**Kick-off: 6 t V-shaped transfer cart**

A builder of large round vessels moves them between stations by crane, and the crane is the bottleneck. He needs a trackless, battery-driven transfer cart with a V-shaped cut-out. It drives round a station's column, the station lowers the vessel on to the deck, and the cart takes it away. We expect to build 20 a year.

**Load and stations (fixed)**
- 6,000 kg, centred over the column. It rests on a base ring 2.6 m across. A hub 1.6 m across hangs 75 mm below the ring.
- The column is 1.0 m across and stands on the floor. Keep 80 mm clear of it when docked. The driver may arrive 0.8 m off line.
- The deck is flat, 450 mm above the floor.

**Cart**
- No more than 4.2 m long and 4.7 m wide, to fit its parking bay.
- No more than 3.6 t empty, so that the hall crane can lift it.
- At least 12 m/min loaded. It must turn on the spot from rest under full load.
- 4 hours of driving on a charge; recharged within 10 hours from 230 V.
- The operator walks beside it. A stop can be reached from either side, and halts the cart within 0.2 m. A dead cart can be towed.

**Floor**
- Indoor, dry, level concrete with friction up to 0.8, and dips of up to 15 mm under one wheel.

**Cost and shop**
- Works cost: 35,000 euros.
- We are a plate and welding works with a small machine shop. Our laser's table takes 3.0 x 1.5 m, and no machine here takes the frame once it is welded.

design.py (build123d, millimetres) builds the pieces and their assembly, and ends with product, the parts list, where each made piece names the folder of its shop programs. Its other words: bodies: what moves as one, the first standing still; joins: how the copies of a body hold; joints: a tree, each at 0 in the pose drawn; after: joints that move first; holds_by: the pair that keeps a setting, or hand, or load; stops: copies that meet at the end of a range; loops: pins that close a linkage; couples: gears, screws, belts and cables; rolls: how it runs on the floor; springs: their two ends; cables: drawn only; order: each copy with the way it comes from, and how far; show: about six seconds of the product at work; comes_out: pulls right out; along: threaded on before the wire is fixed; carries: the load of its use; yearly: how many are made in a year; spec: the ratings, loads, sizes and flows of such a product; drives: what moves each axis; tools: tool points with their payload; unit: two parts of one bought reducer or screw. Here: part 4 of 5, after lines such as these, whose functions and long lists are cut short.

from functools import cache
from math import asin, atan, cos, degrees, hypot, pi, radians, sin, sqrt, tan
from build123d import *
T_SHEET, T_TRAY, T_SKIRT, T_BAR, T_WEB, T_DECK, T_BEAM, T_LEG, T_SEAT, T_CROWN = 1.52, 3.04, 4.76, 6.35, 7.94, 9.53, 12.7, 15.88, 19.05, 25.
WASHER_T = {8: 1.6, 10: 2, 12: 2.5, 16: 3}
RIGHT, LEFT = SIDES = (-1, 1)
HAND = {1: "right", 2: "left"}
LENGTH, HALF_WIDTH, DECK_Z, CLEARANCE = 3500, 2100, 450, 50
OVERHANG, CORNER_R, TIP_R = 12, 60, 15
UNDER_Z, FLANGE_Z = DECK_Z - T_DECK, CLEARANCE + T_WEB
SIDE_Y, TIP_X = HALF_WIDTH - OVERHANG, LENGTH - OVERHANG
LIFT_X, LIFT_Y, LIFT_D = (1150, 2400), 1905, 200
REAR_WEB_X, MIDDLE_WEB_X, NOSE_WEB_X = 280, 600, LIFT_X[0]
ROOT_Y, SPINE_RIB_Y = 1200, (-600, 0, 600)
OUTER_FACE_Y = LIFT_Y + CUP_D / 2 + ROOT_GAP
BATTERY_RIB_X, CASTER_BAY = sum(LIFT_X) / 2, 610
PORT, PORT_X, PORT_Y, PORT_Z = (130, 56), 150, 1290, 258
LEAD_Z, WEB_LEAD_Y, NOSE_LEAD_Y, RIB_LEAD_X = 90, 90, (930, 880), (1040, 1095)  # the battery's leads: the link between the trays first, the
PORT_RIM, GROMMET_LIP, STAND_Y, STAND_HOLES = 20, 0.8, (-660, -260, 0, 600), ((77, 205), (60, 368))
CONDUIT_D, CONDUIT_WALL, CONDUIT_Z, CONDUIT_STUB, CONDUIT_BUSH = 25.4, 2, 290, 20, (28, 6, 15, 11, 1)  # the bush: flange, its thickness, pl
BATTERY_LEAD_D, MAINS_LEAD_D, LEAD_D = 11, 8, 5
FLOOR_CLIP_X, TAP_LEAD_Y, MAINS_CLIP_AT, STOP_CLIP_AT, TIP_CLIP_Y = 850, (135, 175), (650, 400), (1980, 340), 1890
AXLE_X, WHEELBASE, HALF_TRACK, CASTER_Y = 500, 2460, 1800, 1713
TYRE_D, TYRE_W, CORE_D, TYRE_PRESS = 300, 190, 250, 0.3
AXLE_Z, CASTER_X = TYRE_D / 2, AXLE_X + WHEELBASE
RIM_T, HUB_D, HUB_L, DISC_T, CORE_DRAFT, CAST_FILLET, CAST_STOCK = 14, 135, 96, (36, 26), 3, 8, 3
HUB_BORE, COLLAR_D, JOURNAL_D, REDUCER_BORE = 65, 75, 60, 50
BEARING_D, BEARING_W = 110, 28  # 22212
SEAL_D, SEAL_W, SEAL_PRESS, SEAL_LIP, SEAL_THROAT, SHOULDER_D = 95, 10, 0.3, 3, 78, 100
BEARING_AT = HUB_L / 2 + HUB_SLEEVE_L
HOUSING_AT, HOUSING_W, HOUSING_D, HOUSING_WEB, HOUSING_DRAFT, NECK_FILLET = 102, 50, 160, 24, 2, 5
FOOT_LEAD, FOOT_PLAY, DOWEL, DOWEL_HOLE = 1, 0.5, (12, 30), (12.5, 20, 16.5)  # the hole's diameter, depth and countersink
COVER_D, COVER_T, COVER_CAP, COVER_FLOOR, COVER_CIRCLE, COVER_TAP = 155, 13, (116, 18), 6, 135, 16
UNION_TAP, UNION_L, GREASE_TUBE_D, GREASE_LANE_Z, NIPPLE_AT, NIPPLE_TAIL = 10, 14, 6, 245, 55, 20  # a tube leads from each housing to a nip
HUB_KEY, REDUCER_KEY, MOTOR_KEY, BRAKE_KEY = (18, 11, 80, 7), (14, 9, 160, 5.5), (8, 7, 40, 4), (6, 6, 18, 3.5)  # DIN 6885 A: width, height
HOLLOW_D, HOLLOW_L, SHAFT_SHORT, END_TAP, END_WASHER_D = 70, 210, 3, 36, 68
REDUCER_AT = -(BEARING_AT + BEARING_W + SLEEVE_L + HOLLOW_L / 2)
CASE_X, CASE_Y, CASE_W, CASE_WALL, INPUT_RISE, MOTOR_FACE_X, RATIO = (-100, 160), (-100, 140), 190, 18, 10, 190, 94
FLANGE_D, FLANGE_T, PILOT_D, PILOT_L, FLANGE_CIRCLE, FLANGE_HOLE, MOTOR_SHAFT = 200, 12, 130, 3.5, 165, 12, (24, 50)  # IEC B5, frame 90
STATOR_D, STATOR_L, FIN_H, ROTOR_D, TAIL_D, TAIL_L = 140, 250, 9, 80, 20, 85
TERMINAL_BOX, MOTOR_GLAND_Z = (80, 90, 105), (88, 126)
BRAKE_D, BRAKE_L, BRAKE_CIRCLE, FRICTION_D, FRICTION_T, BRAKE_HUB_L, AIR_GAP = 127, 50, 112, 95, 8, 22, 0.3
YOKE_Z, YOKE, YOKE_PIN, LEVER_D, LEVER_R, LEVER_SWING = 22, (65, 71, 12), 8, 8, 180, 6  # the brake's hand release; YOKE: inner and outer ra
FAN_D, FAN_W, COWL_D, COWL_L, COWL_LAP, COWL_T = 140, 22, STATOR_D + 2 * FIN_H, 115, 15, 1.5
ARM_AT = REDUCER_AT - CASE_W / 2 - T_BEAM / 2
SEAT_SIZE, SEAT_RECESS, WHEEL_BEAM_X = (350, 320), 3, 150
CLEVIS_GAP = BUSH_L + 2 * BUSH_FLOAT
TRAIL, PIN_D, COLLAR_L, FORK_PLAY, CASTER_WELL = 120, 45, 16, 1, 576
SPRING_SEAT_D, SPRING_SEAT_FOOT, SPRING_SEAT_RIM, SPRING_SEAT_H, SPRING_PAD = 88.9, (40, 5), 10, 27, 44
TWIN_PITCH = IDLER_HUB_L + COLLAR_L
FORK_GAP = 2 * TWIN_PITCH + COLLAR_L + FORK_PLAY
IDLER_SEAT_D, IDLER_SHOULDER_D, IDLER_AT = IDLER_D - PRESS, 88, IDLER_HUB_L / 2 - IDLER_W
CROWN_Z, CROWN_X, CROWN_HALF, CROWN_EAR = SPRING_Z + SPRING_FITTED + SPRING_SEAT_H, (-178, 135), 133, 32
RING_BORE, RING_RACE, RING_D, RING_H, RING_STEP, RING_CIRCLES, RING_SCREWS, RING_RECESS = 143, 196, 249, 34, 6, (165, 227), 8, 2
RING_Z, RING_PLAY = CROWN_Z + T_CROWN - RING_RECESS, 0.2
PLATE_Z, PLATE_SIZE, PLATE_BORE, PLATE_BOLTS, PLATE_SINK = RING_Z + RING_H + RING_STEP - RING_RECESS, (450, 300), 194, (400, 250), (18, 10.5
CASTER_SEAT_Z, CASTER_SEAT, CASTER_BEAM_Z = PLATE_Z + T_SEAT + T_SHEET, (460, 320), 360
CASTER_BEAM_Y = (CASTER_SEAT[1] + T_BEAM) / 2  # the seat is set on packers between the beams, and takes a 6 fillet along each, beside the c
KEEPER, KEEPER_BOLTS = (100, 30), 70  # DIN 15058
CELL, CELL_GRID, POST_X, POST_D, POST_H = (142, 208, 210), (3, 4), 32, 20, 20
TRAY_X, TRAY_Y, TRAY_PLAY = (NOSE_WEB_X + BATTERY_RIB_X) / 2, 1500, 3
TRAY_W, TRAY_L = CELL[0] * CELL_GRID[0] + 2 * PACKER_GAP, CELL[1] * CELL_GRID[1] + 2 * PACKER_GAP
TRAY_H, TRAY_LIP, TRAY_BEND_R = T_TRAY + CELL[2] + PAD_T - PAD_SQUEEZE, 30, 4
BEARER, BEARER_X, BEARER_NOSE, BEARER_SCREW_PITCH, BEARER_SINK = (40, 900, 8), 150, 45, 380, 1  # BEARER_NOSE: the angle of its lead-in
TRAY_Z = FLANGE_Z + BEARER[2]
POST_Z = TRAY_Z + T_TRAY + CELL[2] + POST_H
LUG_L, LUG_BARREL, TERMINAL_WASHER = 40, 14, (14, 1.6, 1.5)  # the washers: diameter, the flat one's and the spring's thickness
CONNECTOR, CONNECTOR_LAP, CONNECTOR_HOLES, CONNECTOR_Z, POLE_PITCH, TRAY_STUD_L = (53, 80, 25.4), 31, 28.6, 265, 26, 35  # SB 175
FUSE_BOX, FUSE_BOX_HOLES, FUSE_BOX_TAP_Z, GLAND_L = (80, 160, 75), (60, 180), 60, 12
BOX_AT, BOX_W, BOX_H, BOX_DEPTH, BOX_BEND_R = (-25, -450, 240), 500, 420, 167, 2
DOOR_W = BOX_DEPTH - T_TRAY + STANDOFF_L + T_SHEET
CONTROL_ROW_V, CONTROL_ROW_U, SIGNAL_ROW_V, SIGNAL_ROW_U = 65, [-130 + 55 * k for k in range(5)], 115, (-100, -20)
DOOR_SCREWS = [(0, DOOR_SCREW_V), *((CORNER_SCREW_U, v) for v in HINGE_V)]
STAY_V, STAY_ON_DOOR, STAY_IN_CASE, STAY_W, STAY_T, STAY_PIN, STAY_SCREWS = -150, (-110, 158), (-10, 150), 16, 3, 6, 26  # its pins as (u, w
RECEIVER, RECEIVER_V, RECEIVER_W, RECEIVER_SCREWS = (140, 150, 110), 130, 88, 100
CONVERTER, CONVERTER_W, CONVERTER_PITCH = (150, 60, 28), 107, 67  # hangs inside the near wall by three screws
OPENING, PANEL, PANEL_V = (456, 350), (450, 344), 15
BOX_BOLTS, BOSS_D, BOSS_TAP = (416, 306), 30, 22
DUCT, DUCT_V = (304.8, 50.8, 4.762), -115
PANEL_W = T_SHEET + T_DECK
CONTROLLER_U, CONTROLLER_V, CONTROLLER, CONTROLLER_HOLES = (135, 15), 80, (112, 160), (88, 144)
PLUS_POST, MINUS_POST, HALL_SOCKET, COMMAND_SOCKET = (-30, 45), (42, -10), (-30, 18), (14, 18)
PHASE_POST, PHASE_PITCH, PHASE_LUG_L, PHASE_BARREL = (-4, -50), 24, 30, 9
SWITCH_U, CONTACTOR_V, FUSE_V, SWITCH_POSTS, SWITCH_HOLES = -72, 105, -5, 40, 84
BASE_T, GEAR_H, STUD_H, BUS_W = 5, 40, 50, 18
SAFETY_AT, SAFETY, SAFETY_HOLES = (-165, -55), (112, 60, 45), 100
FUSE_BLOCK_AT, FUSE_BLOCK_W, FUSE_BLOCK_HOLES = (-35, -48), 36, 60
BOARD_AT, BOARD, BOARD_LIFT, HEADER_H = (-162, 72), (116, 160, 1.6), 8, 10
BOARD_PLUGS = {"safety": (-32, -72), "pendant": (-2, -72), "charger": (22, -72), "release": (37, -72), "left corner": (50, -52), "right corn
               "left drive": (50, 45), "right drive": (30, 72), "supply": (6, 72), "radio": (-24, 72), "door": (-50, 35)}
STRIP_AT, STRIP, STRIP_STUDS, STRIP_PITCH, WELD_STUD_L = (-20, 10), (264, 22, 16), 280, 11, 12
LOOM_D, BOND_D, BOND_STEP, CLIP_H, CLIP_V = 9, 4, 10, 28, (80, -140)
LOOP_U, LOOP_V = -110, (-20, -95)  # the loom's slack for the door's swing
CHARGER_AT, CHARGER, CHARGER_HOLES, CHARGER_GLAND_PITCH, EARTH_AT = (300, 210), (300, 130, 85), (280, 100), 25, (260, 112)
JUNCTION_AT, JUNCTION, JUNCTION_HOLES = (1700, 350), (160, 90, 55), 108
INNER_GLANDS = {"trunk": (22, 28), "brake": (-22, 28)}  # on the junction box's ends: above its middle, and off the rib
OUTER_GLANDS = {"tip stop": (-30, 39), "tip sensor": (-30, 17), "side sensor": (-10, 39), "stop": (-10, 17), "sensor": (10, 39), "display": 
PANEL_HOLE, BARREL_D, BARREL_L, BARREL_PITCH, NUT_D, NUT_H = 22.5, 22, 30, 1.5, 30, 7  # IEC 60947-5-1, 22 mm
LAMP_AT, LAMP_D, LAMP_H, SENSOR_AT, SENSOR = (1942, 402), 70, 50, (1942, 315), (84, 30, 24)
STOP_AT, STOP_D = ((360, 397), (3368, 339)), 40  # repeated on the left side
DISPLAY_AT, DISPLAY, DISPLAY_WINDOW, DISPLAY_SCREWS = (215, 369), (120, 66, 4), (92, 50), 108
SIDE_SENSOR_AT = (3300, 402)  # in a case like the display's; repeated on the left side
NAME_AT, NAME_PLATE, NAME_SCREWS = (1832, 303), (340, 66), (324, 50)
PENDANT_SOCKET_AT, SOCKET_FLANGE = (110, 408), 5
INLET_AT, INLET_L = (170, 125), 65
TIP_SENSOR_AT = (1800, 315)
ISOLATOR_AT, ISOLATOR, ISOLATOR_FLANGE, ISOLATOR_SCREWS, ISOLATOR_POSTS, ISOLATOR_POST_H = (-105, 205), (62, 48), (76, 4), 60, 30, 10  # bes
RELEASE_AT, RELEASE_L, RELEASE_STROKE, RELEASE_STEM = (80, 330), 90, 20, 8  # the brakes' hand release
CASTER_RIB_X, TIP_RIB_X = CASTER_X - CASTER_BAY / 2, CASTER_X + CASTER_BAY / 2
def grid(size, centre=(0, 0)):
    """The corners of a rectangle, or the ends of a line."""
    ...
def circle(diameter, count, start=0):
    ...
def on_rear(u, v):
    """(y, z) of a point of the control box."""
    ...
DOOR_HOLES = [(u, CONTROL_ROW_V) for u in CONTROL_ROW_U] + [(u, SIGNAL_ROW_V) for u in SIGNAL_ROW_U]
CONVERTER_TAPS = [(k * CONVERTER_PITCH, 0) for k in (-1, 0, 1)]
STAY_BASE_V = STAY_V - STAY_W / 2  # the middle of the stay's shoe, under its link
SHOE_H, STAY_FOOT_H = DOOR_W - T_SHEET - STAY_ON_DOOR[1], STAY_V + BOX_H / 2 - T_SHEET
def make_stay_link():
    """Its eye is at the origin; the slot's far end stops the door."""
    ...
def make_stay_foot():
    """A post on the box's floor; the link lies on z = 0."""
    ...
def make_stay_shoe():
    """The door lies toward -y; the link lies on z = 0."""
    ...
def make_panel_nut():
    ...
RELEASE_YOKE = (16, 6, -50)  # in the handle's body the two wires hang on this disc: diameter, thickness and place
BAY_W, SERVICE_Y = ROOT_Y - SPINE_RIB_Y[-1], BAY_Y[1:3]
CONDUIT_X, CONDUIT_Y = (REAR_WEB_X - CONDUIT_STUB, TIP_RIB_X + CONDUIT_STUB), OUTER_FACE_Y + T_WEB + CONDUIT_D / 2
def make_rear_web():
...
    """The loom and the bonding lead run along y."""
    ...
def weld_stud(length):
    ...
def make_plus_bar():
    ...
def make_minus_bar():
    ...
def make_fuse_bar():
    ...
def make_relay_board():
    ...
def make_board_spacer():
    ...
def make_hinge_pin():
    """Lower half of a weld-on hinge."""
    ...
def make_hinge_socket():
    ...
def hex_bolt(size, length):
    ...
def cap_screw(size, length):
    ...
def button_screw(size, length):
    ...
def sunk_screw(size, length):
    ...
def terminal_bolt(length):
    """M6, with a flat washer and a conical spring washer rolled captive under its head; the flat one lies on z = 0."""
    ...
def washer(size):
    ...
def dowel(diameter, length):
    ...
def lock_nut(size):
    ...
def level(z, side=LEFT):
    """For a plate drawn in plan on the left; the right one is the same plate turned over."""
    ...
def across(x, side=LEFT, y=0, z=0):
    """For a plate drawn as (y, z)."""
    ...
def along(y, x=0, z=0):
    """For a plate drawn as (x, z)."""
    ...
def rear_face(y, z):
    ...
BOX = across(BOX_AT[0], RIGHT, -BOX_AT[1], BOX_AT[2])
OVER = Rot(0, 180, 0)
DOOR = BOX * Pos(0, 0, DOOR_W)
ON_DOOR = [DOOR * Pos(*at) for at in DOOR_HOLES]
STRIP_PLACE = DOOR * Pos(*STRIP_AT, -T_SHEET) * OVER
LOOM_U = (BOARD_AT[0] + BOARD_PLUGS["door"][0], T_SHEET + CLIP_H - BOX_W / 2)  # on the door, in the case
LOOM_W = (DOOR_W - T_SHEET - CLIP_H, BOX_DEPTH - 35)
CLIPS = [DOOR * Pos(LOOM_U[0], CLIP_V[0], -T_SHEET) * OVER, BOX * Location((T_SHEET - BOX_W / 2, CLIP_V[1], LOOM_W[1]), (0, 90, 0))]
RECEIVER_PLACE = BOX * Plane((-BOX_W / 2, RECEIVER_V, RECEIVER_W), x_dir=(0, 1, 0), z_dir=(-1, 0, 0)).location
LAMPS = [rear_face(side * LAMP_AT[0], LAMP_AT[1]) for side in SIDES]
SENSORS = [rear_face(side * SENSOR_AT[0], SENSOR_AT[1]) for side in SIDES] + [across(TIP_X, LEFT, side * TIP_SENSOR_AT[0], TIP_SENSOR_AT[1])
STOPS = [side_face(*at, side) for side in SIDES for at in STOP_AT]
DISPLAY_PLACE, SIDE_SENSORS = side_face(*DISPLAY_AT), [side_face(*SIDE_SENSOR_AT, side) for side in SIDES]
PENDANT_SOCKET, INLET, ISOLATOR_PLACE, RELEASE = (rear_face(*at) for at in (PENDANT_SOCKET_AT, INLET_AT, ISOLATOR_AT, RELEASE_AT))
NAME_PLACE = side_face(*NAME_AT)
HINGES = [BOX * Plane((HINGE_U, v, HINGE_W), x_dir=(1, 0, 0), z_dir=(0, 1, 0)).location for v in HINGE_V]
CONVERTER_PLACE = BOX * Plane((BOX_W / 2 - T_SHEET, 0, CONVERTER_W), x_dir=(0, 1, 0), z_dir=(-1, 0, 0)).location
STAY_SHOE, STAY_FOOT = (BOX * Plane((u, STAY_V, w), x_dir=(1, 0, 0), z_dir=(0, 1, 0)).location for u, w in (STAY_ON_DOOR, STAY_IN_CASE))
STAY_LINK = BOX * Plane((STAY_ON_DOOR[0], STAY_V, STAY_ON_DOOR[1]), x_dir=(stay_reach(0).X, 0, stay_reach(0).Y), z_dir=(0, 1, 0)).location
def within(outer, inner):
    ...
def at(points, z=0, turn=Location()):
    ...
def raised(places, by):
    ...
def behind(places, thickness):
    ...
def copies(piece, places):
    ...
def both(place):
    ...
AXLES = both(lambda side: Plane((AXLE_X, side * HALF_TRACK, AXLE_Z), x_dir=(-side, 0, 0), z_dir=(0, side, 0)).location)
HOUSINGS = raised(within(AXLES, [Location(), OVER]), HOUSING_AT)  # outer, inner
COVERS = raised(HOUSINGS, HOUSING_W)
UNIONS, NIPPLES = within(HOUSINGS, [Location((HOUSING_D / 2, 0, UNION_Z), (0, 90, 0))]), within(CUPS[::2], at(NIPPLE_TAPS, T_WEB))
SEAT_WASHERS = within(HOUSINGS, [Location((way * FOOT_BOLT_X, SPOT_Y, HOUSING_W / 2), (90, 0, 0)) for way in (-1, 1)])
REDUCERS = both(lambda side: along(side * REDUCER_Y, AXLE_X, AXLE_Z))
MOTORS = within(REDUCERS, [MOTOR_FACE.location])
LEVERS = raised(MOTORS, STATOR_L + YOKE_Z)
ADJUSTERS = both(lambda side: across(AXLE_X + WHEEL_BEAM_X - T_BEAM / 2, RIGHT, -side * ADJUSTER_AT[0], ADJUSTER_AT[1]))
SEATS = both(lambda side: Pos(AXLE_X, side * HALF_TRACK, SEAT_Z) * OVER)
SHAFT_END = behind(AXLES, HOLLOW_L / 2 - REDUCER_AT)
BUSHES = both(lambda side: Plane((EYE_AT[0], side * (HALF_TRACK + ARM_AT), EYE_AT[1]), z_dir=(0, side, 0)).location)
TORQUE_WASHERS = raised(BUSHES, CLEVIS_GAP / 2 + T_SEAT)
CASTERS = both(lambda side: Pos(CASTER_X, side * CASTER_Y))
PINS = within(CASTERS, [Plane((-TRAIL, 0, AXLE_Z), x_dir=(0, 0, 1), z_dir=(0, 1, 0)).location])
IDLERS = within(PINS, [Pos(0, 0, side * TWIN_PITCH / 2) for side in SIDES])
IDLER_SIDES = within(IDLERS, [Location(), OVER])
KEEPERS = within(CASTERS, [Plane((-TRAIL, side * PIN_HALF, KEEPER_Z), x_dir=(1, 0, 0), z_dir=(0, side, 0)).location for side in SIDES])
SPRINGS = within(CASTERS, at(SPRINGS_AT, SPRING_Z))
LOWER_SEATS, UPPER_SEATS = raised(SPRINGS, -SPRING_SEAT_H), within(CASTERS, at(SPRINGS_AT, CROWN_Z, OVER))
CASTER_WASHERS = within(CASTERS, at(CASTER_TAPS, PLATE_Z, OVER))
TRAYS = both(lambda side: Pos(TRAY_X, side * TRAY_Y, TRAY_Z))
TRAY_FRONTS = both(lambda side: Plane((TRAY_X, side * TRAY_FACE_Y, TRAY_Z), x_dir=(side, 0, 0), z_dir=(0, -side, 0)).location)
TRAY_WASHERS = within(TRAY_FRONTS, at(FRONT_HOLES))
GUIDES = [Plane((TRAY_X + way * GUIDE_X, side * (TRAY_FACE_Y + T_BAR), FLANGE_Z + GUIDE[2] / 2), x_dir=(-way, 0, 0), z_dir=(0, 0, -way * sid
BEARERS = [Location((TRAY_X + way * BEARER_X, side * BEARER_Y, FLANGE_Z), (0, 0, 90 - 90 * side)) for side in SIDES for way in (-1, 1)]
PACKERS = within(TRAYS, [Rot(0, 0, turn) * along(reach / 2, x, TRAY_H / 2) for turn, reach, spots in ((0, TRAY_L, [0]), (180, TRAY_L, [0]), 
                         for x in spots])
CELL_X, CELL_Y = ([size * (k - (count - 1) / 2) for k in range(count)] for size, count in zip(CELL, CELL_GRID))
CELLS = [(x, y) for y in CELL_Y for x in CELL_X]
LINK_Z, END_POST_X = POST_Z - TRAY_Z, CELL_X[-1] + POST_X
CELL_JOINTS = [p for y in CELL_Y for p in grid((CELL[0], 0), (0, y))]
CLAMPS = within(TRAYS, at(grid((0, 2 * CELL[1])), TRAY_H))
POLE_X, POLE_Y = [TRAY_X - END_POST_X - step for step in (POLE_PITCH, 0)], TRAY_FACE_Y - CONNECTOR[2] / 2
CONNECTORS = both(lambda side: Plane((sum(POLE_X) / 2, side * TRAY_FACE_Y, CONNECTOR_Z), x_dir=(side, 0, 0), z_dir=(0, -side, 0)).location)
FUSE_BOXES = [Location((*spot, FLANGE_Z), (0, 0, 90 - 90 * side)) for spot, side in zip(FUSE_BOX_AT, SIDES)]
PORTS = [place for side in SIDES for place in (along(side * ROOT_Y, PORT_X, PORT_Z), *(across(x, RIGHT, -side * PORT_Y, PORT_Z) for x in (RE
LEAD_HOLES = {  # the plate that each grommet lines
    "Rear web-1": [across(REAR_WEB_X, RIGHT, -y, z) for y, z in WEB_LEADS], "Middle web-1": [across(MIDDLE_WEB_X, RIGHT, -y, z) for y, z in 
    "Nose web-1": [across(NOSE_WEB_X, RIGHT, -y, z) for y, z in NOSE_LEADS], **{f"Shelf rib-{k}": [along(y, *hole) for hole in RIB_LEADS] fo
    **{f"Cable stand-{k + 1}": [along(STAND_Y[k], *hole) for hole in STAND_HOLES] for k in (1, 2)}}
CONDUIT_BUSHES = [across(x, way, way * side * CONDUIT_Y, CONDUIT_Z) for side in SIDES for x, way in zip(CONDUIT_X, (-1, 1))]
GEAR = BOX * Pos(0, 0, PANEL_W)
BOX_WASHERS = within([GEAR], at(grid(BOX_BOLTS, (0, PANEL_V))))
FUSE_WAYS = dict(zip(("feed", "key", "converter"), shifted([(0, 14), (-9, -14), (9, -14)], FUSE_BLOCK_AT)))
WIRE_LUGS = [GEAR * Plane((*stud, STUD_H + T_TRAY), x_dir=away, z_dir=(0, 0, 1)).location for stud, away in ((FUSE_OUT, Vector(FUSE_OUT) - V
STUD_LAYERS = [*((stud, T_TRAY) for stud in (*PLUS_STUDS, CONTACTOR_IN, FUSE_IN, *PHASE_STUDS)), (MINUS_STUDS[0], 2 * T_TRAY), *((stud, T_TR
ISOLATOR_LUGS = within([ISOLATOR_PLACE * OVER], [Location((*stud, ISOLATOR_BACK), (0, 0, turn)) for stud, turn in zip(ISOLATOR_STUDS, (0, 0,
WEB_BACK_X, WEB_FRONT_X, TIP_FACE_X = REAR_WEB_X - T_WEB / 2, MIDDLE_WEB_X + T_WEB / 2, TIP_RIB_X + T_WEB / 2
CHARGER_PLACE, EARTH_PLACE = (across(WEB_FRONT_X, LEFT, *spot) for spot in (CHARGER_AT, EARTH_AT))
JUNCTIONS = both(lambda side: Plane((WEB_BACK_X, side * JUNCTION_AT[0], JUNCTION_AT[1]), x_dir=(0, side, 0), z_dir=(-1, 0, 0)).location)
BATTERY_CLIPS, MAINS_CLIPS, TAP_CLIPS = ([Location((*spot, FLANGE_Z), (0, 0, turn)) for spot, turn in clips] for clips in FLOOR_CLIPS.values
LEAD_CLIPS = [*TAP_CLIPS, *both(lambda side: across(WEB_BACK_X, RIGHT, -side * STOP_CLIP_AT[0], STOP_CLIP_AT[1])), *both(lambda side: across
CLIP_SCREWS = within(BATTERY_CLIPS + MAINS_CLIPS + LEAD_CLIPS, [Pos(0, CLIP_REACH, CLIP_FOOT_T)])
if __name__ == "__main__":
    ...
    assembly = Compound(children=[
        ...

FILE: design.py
        *copies(make_panel_nut(), behind(LAMPS + SENSORS + STOPS + [PENDANT_SOCKET, INLET, RELEASE], T_SKIRT)),  # Skirt nut
        *copies(make_panel_nut(), behind(ON_DOOR, T_SHEET)),  # Door nut
        *copies(button_screw(4, 10), within([DISPLAY_PLACE, *SIDE_SENSORS], at(grid((DISPLAY_SCREWS, 0)), DISPLAY[2]))),  # Display screw
        *copies(button_screw(4, 6), within([NAME_PLACE], at(grid(NAME_SCREWS), T_SHEET))),  # Plate screw

        across(REAR_WEB_X) * make_rear_web(),  # Rear web-1
        across(MIDDLE_WEB_X) * make_middle_web(),  # Middle web-1
        across(NOSE_WEB_X) * make_nose_web(),  # Nose web-1
        *copies(make_spine_rib(), [along(y) for y in SPINE_RIB_Y]),  # Spine rib
        *copies(make_shelf_rib(), [along(y) for y in SPINE_RIB_Y]),  # Shelf rib
        *copies(make_root_beam(), both(lambda side: along(side * ROOT_Y))),  # Root beam
        *copies(make_rear_rib(), both(lambda side: across(REAR_WEB_X, side))),  # Rear rib
        *copies(make_root_rib(), both(lambda side: across(NOSE_WEB_X, side))),  # Root rib
        *copies(make_battery_rib(), both(lambda side: across(BATTERY_RIB_X, side))),  # Battery rib
        *copies(make_lifting_rib(), both(lambda side: across(LIFT_X[1], side))),  # Lifting rib
        *copies(make_caster_rib(), both(lambda side: across(CASTER_RIB_X, side))),  # Caster rib
        *copies(make_tip_rib(), both(lambda side: across(TIP_RIB_X, side))),  # Tip rib
        *copies(make_outer_beam(), both(lambda side: along(side * (OUTER_FACE_Y + T_WEB / 2)))),  # Outer beam
        *copies(make_wheel_beam(), [across(AXLE_X + way * WHEEL_BEAM_X, side) for side in SIDES for way in (-1, 1)]),  # Wheel beam
        *copies(make_wheel_seat(), SEATS),  # Wheel seat
        *copies(dowel(*DOWEL), within(SEATS, at(SEAT_DOWELS, -T_SEAT))),  # Seat dowel
        *copies(make_torque_lug(), [along(side * (HALF_TRACK + ARM_AT + way * (CLEVIS_GAP + T_SEAT) / 2)) for side in SIDES for way in (-1, 1)]),  # Torque lug
        *copies(make_cable_stand(), [along(y) for y in STAND_Y]),  # Cable stand
        *copies(make_cable_conduit(), both(lambda side: across(CONDUIT_X[0], LEFT, side * CONDUIT_Y, CONDUIT_Z))),  # Cable conduit
        *copies(make_conduit_bush(), CONDUIT_BUSHES),  # Conduit bush
        *copies(make_cable_bracket(), both(lambda side: across(MIDDLE_WEB_X, side))),  # Cable bracket
        *copies(make_caster_beam(), within(CASTERS, [along(way * CASTER_BEAM_Y) for way in (-1, 1)])),  # Caster beam
        *copies(make_caster_seat(), raised(CASTERS, CASTER_SEAT_Z)),  # Caster seat
        *copies(make_tray_bearer(), BEARERS),  # Tray bearer
        *copies(sunk_screw(6, 16), within(BEARERS, at(BEARER_HOLES, BEARER[2] - BEARER_SINK))),  # Bearer screw
        *copies(make_tray_guide(), GUIDES),  # Tray guide
        level(CLEARANCE + T_WEB / 2) * make_spine_flange(),  # Spine flange-1
        *copies(make_corner_flange(), both(lambda side: level(CLEARANCE + T_WEB / 2, side))),  # Corner flange
        *copies(make_arm_flange(), both(lambda side: level(CLEARANCE + T_WEB / 2, side))),  # Arm flange
        *copies(make_box_boss(), within([BOX], at(grid(BOX_BOLTS, (0, PANEL_V))))),  # Box boss
        BOX * Pos(0, DUCT_V) * make_cable_duct(),  # Cable duct-1
        rear_face(*on_rear(0, DUCT_V)) * make_duct_grommet(),  # Duct grommet-1
        *copies(make_port_grommet(), PORTS + [along(y, PORT_X, PORT_Z) for y in STAND_Y]),  # Port grommet
        *copies(make_lead_grommet(), [place for places in LEAD_HOLES.values() for place in places]),  # Lead grommet
        *copies(cable_clip(BATTERY_LEAD_D), BATTERY_CLIPS),  # Battery clip
        *copies(cable_clip(MAINS_LEAD_D), MAINS_CLIPS),  # Mains clip
        *copies(cable_clip(LEAD_D), LEAD_CLIPS),  # Lead clip
        *copies(cap_screw(6, 10), CLIP_SCREWS),  # Clip screw

        *copies(make_drive_shaft(), AXLES),  # Drive shaft
        *copies(make_hub_key(), within(AXLES, [Pos(HUB_BORE / 2 - HUB_KEY[3], 0)])),  # Hub key
        *copies(make_drive_core(), AXLES),  # Drive core
        *copies(make_drive_tyre(), AXLES),  # Drive tyre
        *copies(make_hub_sleeve(), raised(AXLES, HUB_L / 2)),  # Hub sleeve
        *copies(make_seal_sleeve(), raised(AXLES, REDUCER_AT + HOLLOW_L / 2)),  # Seal sleeve
        *copies(make_bearing_housing(), HOUSINGS),  # Bearing housing
        *copies(make_lip_seal(), raised(HOUSINGS, SEAL_LIP)),  # Housing seal
        *copies(make_grease_union(), UNIONS),  # Grease union
        *copies(make_grease_nipple(), NIPPLES),  # Grease nipple
        *copies(make_roller_outer_ring(), raised(HOUSINGS, BEARING_SEAT_Z)),  # Roller outer ring
        *copies(make_roller_inner_ring(), raised(HOUSINGS, BEARING_SEAT_Z)),  # Roller inner ring
        *copies(make_locknut(), raised(AXLES, BEARING_AT + BEARING_W)),  # Locknut
        *copies(make_end_cover(), COVERS[::2]),  # End cover
        *copies(make_seal_cover(), COVERS[1::2]),  # Seal cover
        *copies(make_lip_seal(), COVERS[1::2]),  # Cover seal
        *copies(cap_screw(8, 25), within(COVERS, at(COVER_HOLES, COVER_T))),  # Cover screw
        *copies(washer(16), SEAT_WASHERS),  # Seat washer
        *copies(hex_bolt(16, 45), raised(SEAT_WASHERS, WASHER_T[16])),  # Seat bolt
        *copies(make_reducer_key(), within(AXLES, [Pos(REDUCER_BORE / 2 - REDUCER_KEY[3], 0, REDUCER_AT)])),  # Reducer key
        *copies(make_reducer_case(), REDUCERS),  # Reducer case
        *copies(make_reducer_output(), raised(AXLES, REDUCER_AT)),  # Reducer output
        *copies(make_reducer_input(), MOTORS),  # Reducer input
        *copies(make_end_washer(), SHAFT_END),  # End washer
        *copies(hex_bolt(16, 40), raised(SHAFT_END, T_WEB)),  # End bolt
        *copies(make_torque_arm(), both(lambda side: along(side * (HALF_TRACK + ARM_AT), AXLE_X, AXLE_Z))),  # Torque arm
        *copies(hex_bolt(12, 30), within(AXLES, at(ARM_HOLES, ARM_AT - T_BEAM / 2, OVER))),  # Arm bolt
        *copies(make_torque_bush(), BUSHES),  # Torque bush
        *copies(make_torque_pin(), behind(BUSHES, CLEVIS_GAP / 2 + T_SEAT)),  # Torque pin
        *copies(washer(12), TORQUE_WASHERS),  # Torque washer
        *copies(lock_nut(12), raised(TORQUE_WASHERS, WASHER_T[12])),  # Torque nut
        *copies(make_motor_stator(), MOTORS),  # Motor stator
        *copies(make_motor_rotor(), MOTORS),  # Motor rotor
        *copies(make_motor_key(), within(MOTORS, [Pos(*MOTOR_KEY_AT)])),  # Motor key
        *copies(make_brake_key(), within(MOTORS, [Pos(*BRAKE_KEY_AT)])),  # Brake key
        *copies(cap_screw(10, 25), within(MOTORS, at(FLANGE_HOLES, FLANGE_T))),  # Motor screw
        *copies(make_brake_disc(), raised(MOTORS, STATOR_L)),  # Brake disc
        *copies(make_brake_magnet(), raised(MOTORS, STATOR_L)),  # Brake magnet
        *copies(make_brake_lever(), LEVERS),  # Brake lever
        *copies(make_cable_adjuster(), ADJUSTERS),  # Cable adjuster
        *copies(cap_screw(6, 60), within(MOTORS, at(BRAKE_HOLES, STATOR_L + BRAKE_L))),  # Brake screw
        *copies(make_motor_fan(), raised(MOTORS, FAN_Z)),  # Motor fan
        *copies(make_fan_cowl(), raised(MOTORS, STATOR_L - COWL_LAP)),  # Fan cowl
        *copies(button_screw(4, 6), within(MOTORS, [seat.offset(COWL_T).location for seat in COWL_SEATS])),  # Cowl screw

        *copies(make_caster_plate(), raised(CASTERS, PLATE_Z)),  # Caster plate
        *copies(make_caster_shim(), raised(CASTERS, CASTER_SEAT_Z)),  # Caster shim
        *copies(washer(16), CASTER_WASHERS),  # Caster washer
        *copies(hex_bolt(16, 45), raised(CASTER_WASHERS, WASHER_T[16])),  # Caster bolt
        *copies(make_slewing_outer_ring(), raised(CASTERS, RING_Z)),  # Slewing outer ring
        *copies(make_slewing_inner_ring(), raised(CASTERS, RING_Z)),  # Slewing inner ring
        *copies(cap_screw(10, 25), within(CASTERS, at(OUTER_HOLES, PLATE_Z + T_SEAT - PLATE_SINK[1]))),  # Outer ring screw
        *copies(cap_screw(10, 55), within(CASTERS, at(INNER_HOLES, RING_Z + RING_H))),  # Inner ring screw
        *copies(make_fork_crown(), raised(CASTERS, CROWN_Z + T_CROWN)),  # Fork crown
        *copies(make_fork_leg(), within(CASTERS, [along(way * (FORK_GAP + T_LEG) / 2) for way in (-1, 1)])),  # Fork leg
        *copies(make_caster_axle(), PINS),  # Caster axle
        *copies(make_axle_keeper(), KEEPERS),  # Axle keeper
        *copies(hex_bolt(10, 20), within(KEEPERS, at(grid((KEEPER_BOLTS, 0)), T_WEB))),  # Keeper bolt
        *copies(make_spring_seat(), LOWER_SEATS),  # Lower spring seat
        *copies(make_spring_seat(), UPPER_SEATS),  # Upper spring seat
        *copies(cap_screw(12, 45), raised(LOWER_SEATS, SPRING_SEAT_H)),  # Lower spring screw
        *copies(cap_screw(12, 45), raised(UPPER_SEATS, SPRING_SEAT_H)),  # Upper spring screw
        *copies(make_caster_spring(), SPRINGS),  # Caster spring
        *copies(make_axle_collar(), within(PINS, [Pos(0, 0, k * TWIN_PITCH - COLLAR_L / 2) for k in (-1, 0, 1)])),  # Axle collar
        *copies(make_axle_spacer(), raised(IDLERS, -IDLER_AT)),  # Axle spacer
        *copies(make_ball_inner_ring(), raised(IDLER_SIDES, IDLER_AT)),  # Ball inner ring
        *copies(make_ball_outer_ring(), raised(IDLER_SIDES, IDLER_AT)),  # Ball outer ring
        *copies(make_caster_core(), IDLERS),  # Caster core
        *copies(make_caster_tyre(), IDLERS),  # Caster tyre

        *copies(make_battery_tray(), TRAYS),  # Battery tray
        *copies(make_tray_end(), both(lambda side: along(side * (TRAY_Y + (TRAY_L + T_TRAY) / 2), TRAY_X, TRAY_Z))),  # Tray end
        *copies(make_tray_front(), raised(TRAY_FRONTS, -T_BAR / 2)),  # Tray front
        *copies(make_cell_packer(), PACKERS),  # Cell packer
        *copies(washer(12), TRAY_WASHERS),  # Tray washer
        *copies(hex_bolt(12, 30), raised(TRAY_WASHERS, WASHER_T[12])),  # Tray bolt
        *copies(make_cell(), within(TRAYS, at(CELLS, T_TRAY))),  # Cell
        *copies(make_clamp_bar(), CLAMPS),  # Clamp bar
        *copies(make_clamp_pad(), CLAMPS),  # Clamp pad
        *copies(hex_bolt(8, 30), within(TRAYS, at(CLAMP_SCREWS, TRAY_H + T_BEAM))),  # Clamp bolt
        *copies(lock_nut(8), within(TRAYS, at(CLAMP_SCREWS, TRAY_H - T_TRAY, OVER))),  # Clamp nut
        *copies(make_cell_link(), within(TRAYS, at(CELL_JOINTS, LINK_Z))),  # Cell link
        *copies(make_tray_fuse(), FUSE_BOXES),  # Tray fuse
        *copies(cap_screw(6, 12), within(FUSE_BOXES, at(grid(FUSE_BOX_HOLES), BASE_T))),  # Fuse screw
        *copies(make_row_link(), within(TRAYS, at([((-1) ** k * END_POST_X, y + CELL[1] / 2) for k, y in enumerate(CELL_Y[:-1])], LINK_Z, Rot(0, 0, 90)))),  # Row link
        *copies(make_battery_lug(), [tray * Location((-END_POST_X, y, LINK_Z), (0, 0, 90 * side)) for tray, side in zip(TRAYS, SIDES) for y in (CELL_Y[0], CELL_Y[-1])]),  # Battery lug
        *copies(weld_stud(TRAY_STUD_L), within(CONNECTORS, at(CONNECTOR_STUDS))),  # Tray stud
        *copies(make_battery_socket(), CONNECTORS),  # Battery socket
        *copies(lock_nut(5), within(CONNECTORS, at(CONNECTOR_STUDS, CONNECTOR[2]))),  # Socket nut
        *copies(make_battery_plug(), CONNECTORS),  # Battery plug
        *copies(make_post_bolt(), within(TRAYS, at([p for cell in CELLS for p in grid((2 * POST_X, 0), cell)], LINK_Z + T_TRAY))),  # Post bolt

        BOX * Pos(0, 0, BOX_DEPTH) * make_box_frame(),  # Box frame-1
        *copies(make_door_standoff(), within([BOX], at(DOOR_SCREWS, BOX_DEPTH - T_TRAY))),  # Door standoff
        DOOR * Pos(0, 0, -T_SHEET) * make_door_gasket(),  # Door gasket-1
        *copies(weld_stud(WELD_STUD_L), within([STRIP_PLACE], at(grid((STRIP_STUDS, 0))))),  # Weld stud
        STRIP_PLACE * make_terminal_strip(),  # Terminal strip-1
        *copies(make_loom_clip(), CLIPS),  # Loom clip
        *copies(lock_nut(5), within([STRIP_PLACE], at(grid((STRIP_STUDS, 0)), BASE_T))),  # Strip nut
        *copies(make_hinge_pin(), HINGES),  # Hinge pin
        *copies(make_hinge_socket(), HINGES),  # Hinge socket
        STAY_FOOT * make_stay_foot(),  # Stay foot-1
        STAY_LINK * make_stay_link(),  # Stay link-1
        STAY_SHOE * make_stay_shoe(),  # Stay shoe-1
        *copies(button_screw(4, 6), within([STAY_FOOT], at(grid((STAY_SCREWS, 0)), -STAY_FOOT_H - T_SHEET, OVER)) + within([DOOR], at(grid((STAY_SCREWS, 0), (STAY_ON_DOOR[0], STAY_BASE_V))))),  # Stay screw
        *copies(cap_screw(5, 12), behind(within([RECEIVER_PLACE], at(grid((RECEIVER_SCREWS, 0)))), T_SHEET)),  # Receiver screw
        BOX * Pos(0, 0, T_SHEET) * make_mounting_plate(),  # Mounting plate-1
        *copies(washer(10), BOX_WASHERS),  # Box washer
        *copies(cap_screw(10, 30), raised(BOX_WASHERS, WASHER_T[10])),  # Box screw
        *copies(make_motor_controller(), within([GEAR], at(CONTROLLER_AT))),  # Motor controller
        GEAR * Pos(*SWITCH_AT[0]) * make_contactor(),  # Contactor-1
        GEAR * Pos(*SWITCH_AT[1]) * make_main_fuse(),  # Main fuse-1
        GEAR * Pos(*FUSE_BLOCK_AT) * make_fuse_block(),  # Fuse block-1
        GEAR * Pos(*SAFETY_AT) * make_safety_relay(),  # Safety relay-1

        CONVERTER_PLACE * make_converter(),  # Converter-1
        *copies(button_screw(4, 6), within([CONVERTER_PLACE], at(CONVERTER_TAPS, -T_SHEET, OVER))),  # Converter screw
        *copies(cap_screw(5, 12), within([GEAR], at(GEAR_TAPS, BASE_T))),  # Gear screw
        GEAR * Pos(0, CONTACTOR_OUT[1], STUD_H) * make_plus_bar(),  # Plus bar-1
        GEAR * Pos(0, MINUS_STUDS[0][1], STUD_H) * make_minus_bar(),  # Minus bar-1
        GEAR * Location((*FUSE_OUT, STUD_H), (0, 0, 90)) * make_fuse_bar(),  # Fuse bar-1
        *copies(make_box_lug(), [GEAR * Location((*stud, STUD_H + z), (0, 0, 90)) for stud, z in ((FUSE_IN, 0), (MINUS_STUDS[0], T_TRAY))]),  # Box lug
        *copies(make_phase_lug(), within([GEAR], at(PHASE_STUDS, STUD_H, Rot(0, 0, 90)))),  # Phase lug
        *copies(make_wire_lug(), WIRE_LUGS),  # Wire lug
        *copies(terminal_bolt(16), [GEAR * Pos(*stud, STUD_H + layers) for stud, layers in STUD_LAYERS]),  # Stud bolt
        *copies(make_board_spacer(), within([GEAR], at(BOARD_TAPS))),  # Board spacer
        GEAR * Pos(*BOARD_AT, BOARD_LIFT) * make_relay_board(),  # Relay board-1
        *copies(cap_screw(3, 16), within([GEAR], at(BOARD_TAPS, BOARD_LIFT + BOARD[2]))),  # Board screw
        CHARGER_PLACE * make_charger(),  # Charger-1
        *copies(cap_screw(6, 12), within([CHARGER_PLACE], at(grid(CHARGER_HOLES), BASE_T))),  # Charger screw
        EARTH_PLACE * make_earth_lug(),  # Earth lug-1
        EARTH_PLACE * Pos(0, 0, T_SHEET) * terminal_bolt(12),  # Earth screw-1
        *copies(make_junction_box(), JUNCTIONS),  # Junction box
        *copies(cap_screw(6, 12), within(JUNCTIONS, at(grid((0, JUNCTION_HOLES)), BASE_T))),  # Junction screw
    ])


# ---------------------------------------------------------------- wiring

BEND = 4  # a cable's bend radius, in diameters
LANE = {"motor": 42, "hall": 20, "signal": 4, "interlock": -38}  # side by side in the grommets
DUCT_U = {"pendant": -138, "interlock": -128, "release": -120, "left trunk": -109, "right trunk": 85}
DUCT_Z, BOARD_W = BOX_AT[2] + DUCT_V, PANEL_W + BOARD_LIFT + BOARD[2] + HEADER_H
BEHIND_DOOR, BEHIND_REAR, BEHIND_SIDE = DOOR_W - BARREL_L, OVERHANG + BARREL_L, SIDE_Y - BARREL_L
BLACK, RED, BLUE, GREY, EARTH = "black rubber", "#b3201a plastic", "#1f3f8f plastic", "#77797c plastic", "#8fb020 plastic"


def bends(diameter, corners, body="frame", bend=BEND):
    """Points and directions along straight legs, with an arc at each corner."""
    points = [Vector(corner) for corner in corners]
    ways = [(b - a).normalized() for a, b in zip(points, points[1:])]
    path, radius = [(points[0], ways[0])], bend * diameter
    for corner, before, after in zip(points[1:], ways, ways[1:]):
        half = radians(before.get_angle(after)) / 2
        path.append((corner - before * radius * tan(half), before))
        if half > radians(25):
            path.append((corner + (after - before).normalized() * radius * (1 / cos(half) - 1), (before + after).normalized()))
        path.append((corner + after * radius * tan(half), after))
    return [[body, [round(v, 2) for v in point], [round(v, 4) for v in way]] for point, way in path + [(points[-1], ways[-1])]]


def cable(diameter, finish, *corners, body="frame", bend=BEND):
    return {"d": diameter, "finish": finish, "through": bends(diameter, corners, body, bend)}


def sided(side, *corners):
    """Corners that are given for the left."""
    return [(x, side * y, z) for x, y, z in corners]


def in_box(u, v, w):
    return (BOX_AT[0] - w, *on_rear(u, v))


def rise(point, foot, layer):
    """From a terminal in the box straight out to a layer of the wiring."""
    return [in_box(*point, foot), in_box(*point, layer)]


def plug(name, layer):
    return rise(shifted([BOARD_PLUGS[name]], BOARD_AT)[0], BOARD_W, layer)


def through_duct(u, layer, x, z, drop=0):
    """From a layer in the box through the duct, and up behind the side plate."""
    return [in_box(u, DUCT_V - drop, layer), (x, BOX_AT[1] - u, DUCT_Z - drop), (x, BOX_AT[1] - u, z)]


def lane(name, side, x):
    """Through the root beam and the rear rib, and on along the drive's well to x."""
    return [(PORT_X - LANE[name], side * (PORT_Y + LANE[name]), PORT_Z), (x, side * (PORT_Y + LANE[name]), PORT_Z)]


def from_plug(pole, side):
    """Down out of a tray's plug, through the nose web, and round toward the shelf rib."""
    x, y = POLE_X[pole], NOSE_LEAD_Y[pole]
    return sided(side, (x, POLE_Y, CONNECTOR_Z + CONNECTOR_LAP - 2 * CONNECTOR[1]), (x, POLE_Y, LEAD_Z), (x, y, LEAD_Z), (RIB_LEAD_X[pole], y, LEAD_Z))


def from_fuse(side):
    """From a tray's fuse through the clip on the flange, and back through middle and rear web."""
    x, y, z = RIB_LEAD_X[1], SERVICE_Y[1] - FUSE_BOX[1] / 2 - GLAND_L, FLANGE_Z + clip_height(BATTERY_LEAD_D)
    return sided(side, (x, y, LEAD_Z), (x, y - 20, LEAD_Z), (x, WEB_LEAD_Y, z), (FLOOR_CLIP_X - 50, WEB_LEAD_Y, z), (MIDDLE_WEB_X + 50, WEB_LEAD_Y, LEAD_Z - 4), (REAR_WEB_X - 50, WEB_LEAD_Y, LEAD_Z - 4))


def tray_cables(side):
    """From the tray's end posts over the cells and down into its socket, and from its plug to its fuse. The sockets face opposite ways, so plus lies in the same keyed pole of both."""
    z, (near, far) = POST_Z + LUG_BARREL / 2, (TRAY_Y + y - LUG_L for y in (CELL_Y[0], CELL_Y[-1]))
    starts, finishes = [[(POLE_X[1], far), (POLE_X[1], far - 18), (POLE_X[0], far - 58)], [(POLE_X[1], near)]], (RED, BLUE)[::side]
    return [*(cable(BATTERY_LEAD_D, finish, *sided(side, *((x, y, z) for x, y in start), (end, POLE_Y, z), (end, POLE_Y, CONNECTOR_Z)), bend=3.5) for finish, start, end in zip(finishes, starts, POLE_X)),
            cable(BATTERY_LEAD_D, finishes[1], *from_plug(1, side), (RIB_LEAD_X[1], side * (SERVICE_Y[1] + FUSE_BOX[1] / 2 + GLAND_L), LEAD_Z))]


def from_junction(name):
    """Straight out of a gland of the left junction box."""
    way, (up, off) = (1, OUTER_GLANDS[name]) if name in OUTER_GLANDS else (-1, INNER_GLANDS[name])
    return [(WEB_BACK_X - off, JUNCTION_AT[0] + way * (JUNCTION[0] / 2 + GLAND_L + run), JUNCTION_AT[1] + up) for run in (0, 30)]


def to_tip(name, turn, x):
    """Through the left conduit; the three leads lie round its middle."""
    y, z = shifted(circle(LEAD_D * 1.2, 1, turn), (CONDUIT_Y, CONDUIT_Z))[0]
    return [*from_junction(name), (CONDUIT_X[0] - 32 - 2 * (y - CONDUIT_Y), y, z), (x, y, z)]


def corner_cables(side):
    """The leads of a junction box."""
    y, brake, clip = PORT_Y + LANE["signal"], (AXLE_X + MOTOR_FACE_X + BRAKE_LEAD_Z, AXLE_Z + INPUT_RISE), clip_height(LEAD_D)
    start, (stop_x, stop_z), entry = from_junction("brake"), STOP_AT[0], BEHIND_SIDE + 8
    routes = [[*start, (start[1][0], y, start[1][2]), (start[1][0], y, PORT_Z), (MIDDLE_WEB_X + 60, y, PORT_Z), (brake[0], REDUCER_Y - BRAKE_D, brake[1]), (brake[0], REDUCER_Y - BRAKE_D / 2, brake[1])],
              *([*from_junction(name), (BEHIND_REAR + 40, *spot), (BEHIND_REAR, *spot)] for name, spot in (("sensor", SENSOR_AT), ("lamp", LAMP_AT))),
              [*from_junction("stop"), *((WEB_BACK_X - clip, y, STOP_CLIP_AT[1]) for y in (STOP_CLIP_AT[0] - 50, entry)), (stop_x, entry, STOP_CLIP_AT[1]), (stop_x, entry, stop_z - BARREL_D / 2)]]
    (x, z), (y, height) = STOP_AT[1], TIP_SENSOR_AT
    start = to_tip("tip stop", -60, x)
    routes.append([*start, (x, start[-1][1], z), (x, BEHIND_SIDE, z)])
    routes.append([*to_tip("tip sensor", 180, CONDUIT_X[1] + 35), (TIP_FACE_X + clip, TIP_CLIP_Y + 40, height), (TIP_FACE_X + clip, y, height), (TIP_X - INLET_L, y, height), (TIP_X - BARREL_L, y, height)])
    x, z = CONDUIT_X[1] + 45, SIDE_SENSOR_AT[1] - (DISPLAY_WINDOW[1] - 1) / 2
    routes.append([*to_tip("side sensor", 60, x), (x, entry, z - 35), (x, entry, z)])
    if side == RIGHT:
        routes.append([*from_junction("display"), *((DISPLAY_AT[0], BEHIND_SIDE - run, DISPLAY_AT[1]) for run in (50, 0))])
    return [cable(LEAD_D, BLACK, *sided(side, *route)) for route in routes]


def grease_tubes():
    """Rigid steel tube 6 x 1, which carries itself: from each housing's union up over its cover, past the wheel, and into its nipple from below."""
    tubes, lead = [], (BEND + 1) * GREASE_TUBE_D
    unions, nipples = (sorted(places, key=lambda place: place.position.Y) for places in (UNIONS, NIPPLES))
    for union, nipple, side, way in zip(unions, nipples, (RIGHT, RIGHT, LEFT, LEFT), SIDES * 2):
        start, turn = ((union * Pos(0, 0, UNION_L + run)).position for run in (0, lead))
        lane_y, end = side * HALF_TRACK + way * (HOUSING_AT + HOUSING_W + COVER_T), (nipple * Pos(0, 0, -NIPPLE_TAIL)).position
        lane = [(turn.X, lane_y), (AXLE_X + TYRE_D / 2 + lead, lane_y), (end.X - 2 * lead, end.Y), (end.X, end.Y)]
        tubes.append(cable(GREASE_TUBE_D, "zinc steel", start, turn, *((x, y, GREASE_LANE_Z) for x, y in lane), end))
    return tubes


def release_cable(side):
    """A Bowden cable from the T-handle to the brake's lever: its sheath, and the wire in it."""
    d, k, (y, z), x, height = 6, SIDES.index(side), RELEASE_AT, PORT_X + 20, PORT_Z + 14
    z, lane_x, lane_y, (to_y, to_z) = z + side * (RELEASE_YOKE[0] / 4 + 1), PORT_X - LANE["hall"], side * (PORT_Y + LANE["hall"]), ADJUSTER_AT
    descent = [(x, y + 150, z), (lane_x, STAND_Y[-1] - 100, height)] if side == LEFT else [(x, STAND_Y[2] - 30, z), (lane_x, STAND_Y[1] + 50, height)]
    sheath = bends(d, [(OVERHANG + RELEASE_L, y, z), (x, y, z), *descent, (lane_x, lane_y, height), (AXLE_X - 100, lane_y, height), (AXLE_X + 50, side * to_y, to_z),
                       (ADJUSTERS[k].position.X - ADJUSTER_L[1], side * to_y, to_z)], bend=10)
    ends = (["release handle", [OVERHANG - RELEASE_YOKE[2], y, z], [1, 0, 0]], [f"{HAND[k + 1]} lever", [LEVERS[k].position.X + LEVER_D / 2, side * to_y, to_z], [1, 0, 0]])
    return [{"d": d, "finish": BLACK, "through": sheath}, {"d": 2, "finish": "steel", "through": [ends[0], *sheath, ends[1]]}]


def side_cables(side):
    name, u = ("right", CONTROLLER_U[0]) if side == RIGHT else ("left", CONTROLLER_U[1])
    motor_x, orange, lug_w, lug_v = AXLE_X + MOTOR_FACE_X, "#e06a10 plastic", PANEL_W + STUD_H + PHASE_BARREL / 2, CONTROLLER_V + PHASE_POST[1] - PHASE_LUG_L
    middle, hall, cables = u + PHASE_POST[0], (u + HALL_SOCKET[0], CONTROLLER_V + HALL_SOCKET[1]), release_cable(side)
    for k in (-1, 0, 1):  # the three cores leave the sheath for their lugs
        spread = [(k * PHASE_PITCH, 10), (k * 4, 40)] * abs(k)
        cables.append(cable(6, orange, *(in_box(middle + step, lug_v - down, lug_w) for step, down in ((k * PHASE_PITCH, 0), *spread, (k * 4, 52)))))
    for kind, diameter, finish, start, duct_u, layer, z in (("motor", 15, orange, [in_box(middle, lug_v - 50, lug_w)], middle, lug_w, MOTOR_GLAND_Z[0]),
                                                            ("hall", 6, GREY, rise(hall, PANEL_W + STUD_H, 86), hall[0], 86, MOTOR_GLAND_Z[1])):
        cables.append(cable(diameter, finish, *start, *through_duct(duct_u, layer, PORT_X - LANE[kind], PORT_Z, 5), *lane(kind, side, motor_x + z), (motor_x + z, side * (REDUCER_Y - MOTOR_GLAND_X), PORT_Z)))
    layer, trunk, x = 95 - 10 * side, from_junction("trunk"), PORT_X - LANE["signal"]
    cables.append(cable(10, GREY, *plug(f"{name} corner", layer), *through_duct(DUCT_U[f"{name} trunk"], layer, x, PORT_Z), *sided(side, (x, ROOT_Y + 30, PORT_Z), *trunk[::-1])))
    layer = 100 - 4 * side
    cables.append(cable(7, GREY, *plug(f"{name} drive", layer), *rise((u + COMMAND_SOCKET[0], CONTROLLER_V + COMMAND_SOCKET[1]), PANEL_W + STUD_H, layer)[::-1]))
    return cables + corner_cables(side)


def from_isolator(k, run):
    """Straight out of one of its lugs."""
    return [tuple((ISOLATOR_LUGS[k] * Pos(-LUG_L - step, 0, LUG_BARREL / 2)).position) for step in (0, run)]


def power_cables():
    """The link joins the right tray's minus to the left tray's plus."""
    d, lug_w, (x, z) = BATTERY_LEAD_D, PANEL_W + STUD_H + LUG_BARREL / 2, STAND_HOLES[0]
    plus, minus = (FUSE_IN[0], FUSE_IN[1] - LUG_L), (MINUS_STUDS[0][0], MINUS_STUDS[0][1] - LUG_L)
    plus_out, minus_out, plus_in, minus_in = (from_isolator(k, run) for k, run in enumerate((15, 15, ISOLATOR_AT[1] - ISOLATOR_POSTS / 2 - LUG_L - LEAD_Z + 4, 10)))
    cables = [cable(d, RED, *from_fuse(RIGHT), *plus_in[::-1]), cable(d, BLACK, *from_plug(0, RIGHT), *from_plug(0, LEFT)[::-1]),
              cable(d, BLUE, *from_fuse(LEFT), (x, WEB_LEAD_Y, z + 4), (x, STAND_Y[2] - 10, z + 4), *minus_in[::-1])]
    for finish, stud, layer, height, lug_end in ((RED, plus, lug_w, z - 6, plus_out), (BLUE, minus, lug_w + T_TRAY, z + 6, minus_out)):
        duct = through_duct(stud[0], layer, x, 0)[:2]
        cables.append(cable(d, finish, in_box(*stud, layer), *duct, (x, duct[1][1] + 90, height), (x, STAND_Y[1] + 20, height), *lug_end[::-1]))
    return cables


def charger_cables():
    """Plus and minus go to the 50 A taps of the trays' fuses, ahead of the isolator."""
    (y, z), x, floor = CHARGER_AT, WEB_FRONT_X + CHARGER[2] / 2, FLANGE_Z + clip_height(LEAD_D)
    fuse_x, tap_y, tap_z, end = RIB_LEAD_X[1], SERVICE_Y[1] - FUSE_BOX[1] / 2 - GLAND_L, FLANGE_Z + FUSE_BOX_TAP_Z, y - CHARGER_HALF
    cables = []
    for finish, height, run, clip_y, to_fuse in ((RED, z, 25, TAP_LEAD_Y[0], [(fuse_x, TAP_LEAD_Y[0], tap_z), (fuse_x, 30, LEAD_Z), (fuse_x, -30, LEAD_Z), (fuse_x, -WEB_LEAD_Y, tap_z), (fuse_x, -tap_y, tap_z)]),
                                                 (BLUE, z + CHARGER_GLAND_PITCH, 25, TAP_LEAD_Y[1], [(fuse_x, TAP_LEAD_Y[1], tap_z), (fuse_x, tap_y, tap_z)])):
        cables.append(cable(LEAD_D, finish, (x, end, height), (x, end - run, height), (x + 80, end - run, height), *((FLOOR_CLIP_X + step, clip_y, floor) for step in (-25, 25)), (fuse_x - 90, clip_y, tap_z), *to_fuse))
    lane_x, low, height = PORT_X - LANE["interlock"], LEAD_Z + 6, z - CHARGER_GLAND_PITCH
    cables.append(cable(LEAD_D, GREY, *plug("charger", 62), *through_duct(DUCT_U["interlock"], 62, lane_x, PORT_Z), (lane_x, WEB_LEAD_Y, PORT_Z), (REAR_WEB_X - 35, WEB_LEAD_Y, low),
                        (x, WEB_LEAD_Y, low), (x, WEB_LEAD_Y, height), (x, end, height)))
    (inlet_y, inlet_z), (clip_x, clip_y), floor, turn_y = INLET_AT, MAINS_CLIP_AT, FLANGE_Z + clip_height(MAINS_LEAD_D), y + CHARGER_HALF + 45
    cables.append(cable(MAINS_LEAD_D, BLACK, (OVERHANG + INLET_L, inlet_y, inlet_z), (clip_x, inlet_y, inlet_z), (clip_x, clip_y - 80, floor), (clip_x, turn_y, floor), (x, turn_y, z), (x, y + CHARGER_HALF, z)))
    x, (y, z), beside = WEB_FRONT_X + 3, EARTH_AT, inlet_y + 6
    cables.append(cable(3, EARTH, (OVERHANG + INLET_L, beside, inlet_z), (x + 14, beside, inlet_z), (x, y - LUG_L - 10, z), (x, y - LUG_L, z)))
    return cables


def to_converter(v, layer):
    face = BOX_W / 2 - T_SHEET - CONVERTER[2]
    return [in_box(face - run, v, layer) for run in (35, 0)]


def door_loom():
    """Loom and bonding lead hang in a loop between their clips: 380 of cable, of which the open door takes 245."""
    terminals, (door_u, case_u), (door_w, case_w), (first, second) = DOOR_W - T_SHEET - STRIP[2], LOOM_U, LOOM_W, LOOP_V
    u, v, w, low = STRIP_AT[0] - (STRIP[0] - STRIP_PITCH) / 2, CLIP_V[0] + 45, 120, 68
    loop_w, middle, turn_v = (door_w + case_w) / 2, (first + second) / 2, CLIP_V[1] - 40
    on_door = [*rise((u, STRIP_AT[1]), terminals, w), *(in_box(*point) for point in ((u, v, w), (door_u, v, door_w), (door_u, first, door_w), (LOOP_U, first, loop_w), (LOOP_U, middle, loop_w)))]
    in_case = [*(in_box(*point) for point in ((LOOP_U, middle, loop_w), (LOOP_U, second, loop_w), (case_u, second, case_w), (case_u, turn_v, case_w), (case_u, turn_v, low))), *plug("door", low)[::-1]]
    loom = bends(LOOM_D, on_door, "door", 3.5)[:-1] + bends(LOOM_D, in_case, bend=3.5)[1:]
    stud, screw = grid((STRIP_STUDS, 0), STRIP_AT)[0], grid(BOX_BOLTS, (0, PANEL_V))[0]
    u, v, w, loop_w, second = case_u + BOND_STEP, CLIP_V[0] + 26, door_w - BOND_STEP, loop_w - BOND_STEP, second - 15
    on_door = [*rise(stud, DOOR_W - T_SHEET - WELD_STUD_L, w), *(in_box(*point) for point in ((stud[0], v, w), (door_u, v, w), (door_u, first, w), (LOOP_U, first, loop_w), (LOOP_U, middle, loop_w)))]
    in_case = [in_box(*point) for point in ((LOOP_U, middle, loop_w), (LOOP_U, second, loop_w), (u, second, case_w), (u, turn_v + 15, case_w), (u, turn_v + 15, 90), (*screw, 50), (*screw, PANEL_W + WASHER_T[10] + 10))]
    return [{"d": LOOM_D, "finish": GREY, "through": loom}, {"d": BOND_D, "finish": EARTH, "through": bends(BOND_D, on_door, "door")[:-1] + bends(BOND_D, in_case)[1:]}]


def box_cables():
    (x, high), (y, z), supply, block = STAND_HOLES[1], RELEASE_AT, shifted([BOARD_PLUGS["supply"]], BOARD_AT)[0], PANEL_W + GEAR_H
    feed, ground = ((place * Pos(-PHASE_LUG_L, 0, 3.6)).position for place in WIRE_LUGS)
    lug_w = BOX_AT[0] - feed.X
    cables = [cable(LEAD_D, RED, feed, *rise(FUSE_WAYS["feed"], block, lug_w)[::-1], bend=3),
              cable(3, RED, *rise(FUSE_WAYS["converter"], block, 120), *to_converter(-40, 120)),
              cable(3, BLUE, ground, *rise((MINUS_STUDS[1][0], -25), lug_w, 104), to_converter(-25, 104)[1]),
              cable(2.5, RED, *rise(FUSE_WAYS["key"], block, 122), *rise((supply[0] - 3, supply[1]), BOARD_W, 122)[::-1]),
              cable(5, GREY, *rise((supply[0] + 2, supply[1]), BOARD_W, 114), in_box(0, 160, 114), *to_converter(50, 114)),
              cable(6, GREY, *plug("safety", 82), *rise((SAFETY_AT[0] - 20, SAFETY_AT[1]), PANEL_W + SAFETY[2], 82)[::-1]),
              cable(4, GREY, *plug("contactor", 70), *rise((SWITCH_U - 12, CONTACTOR_V), block, 70)[::-1]),
              cable(7, GREY, *plug("radio", RECEIVER_W), in_box(-BOX_W / 2 + 24, RECEIVER_V, RECEIVER_W), in_box(-BOX_W / 2 + 8, RECEIVER_V, RECEIVER_W)),
              cable(8, GREY, *plug("pendant", 72), *through_duct(DUCT_U["pendant"], 72, x + 4, high), (x + 4, STAND_Y[2] + 25, high), (BEHIND_REAR + 40, *PENDANT_SOCKET_AT), (BEHIND_REAR, *PENDANT_SOCKET_AT)),
              cable(4, GREY, *plug("release", 62), *through_duct(DUCT_U["release"], 62, x - 5, high), (x - 5, y, high), (x - 5, y, z + BARREL_D / 2 - 1))]
    terminals, layer = DOOR_W - T_SHEET - STRIP[2], BEHIND_DOOR - 18
    for u, v in DOOR_HOLES:
        way = (u + STRIP_PITCH / 2 - 2 * STRIP_PITCH * (v == SIGNAL_ROW_V), STRIP_AT[1])
        cables.append(cable(4, GREY, *rise((u, v), BEHIND_DOOR, layer), *rise(way, terminals, layer)[::-1], body="door"))
    return cables + door_loom()
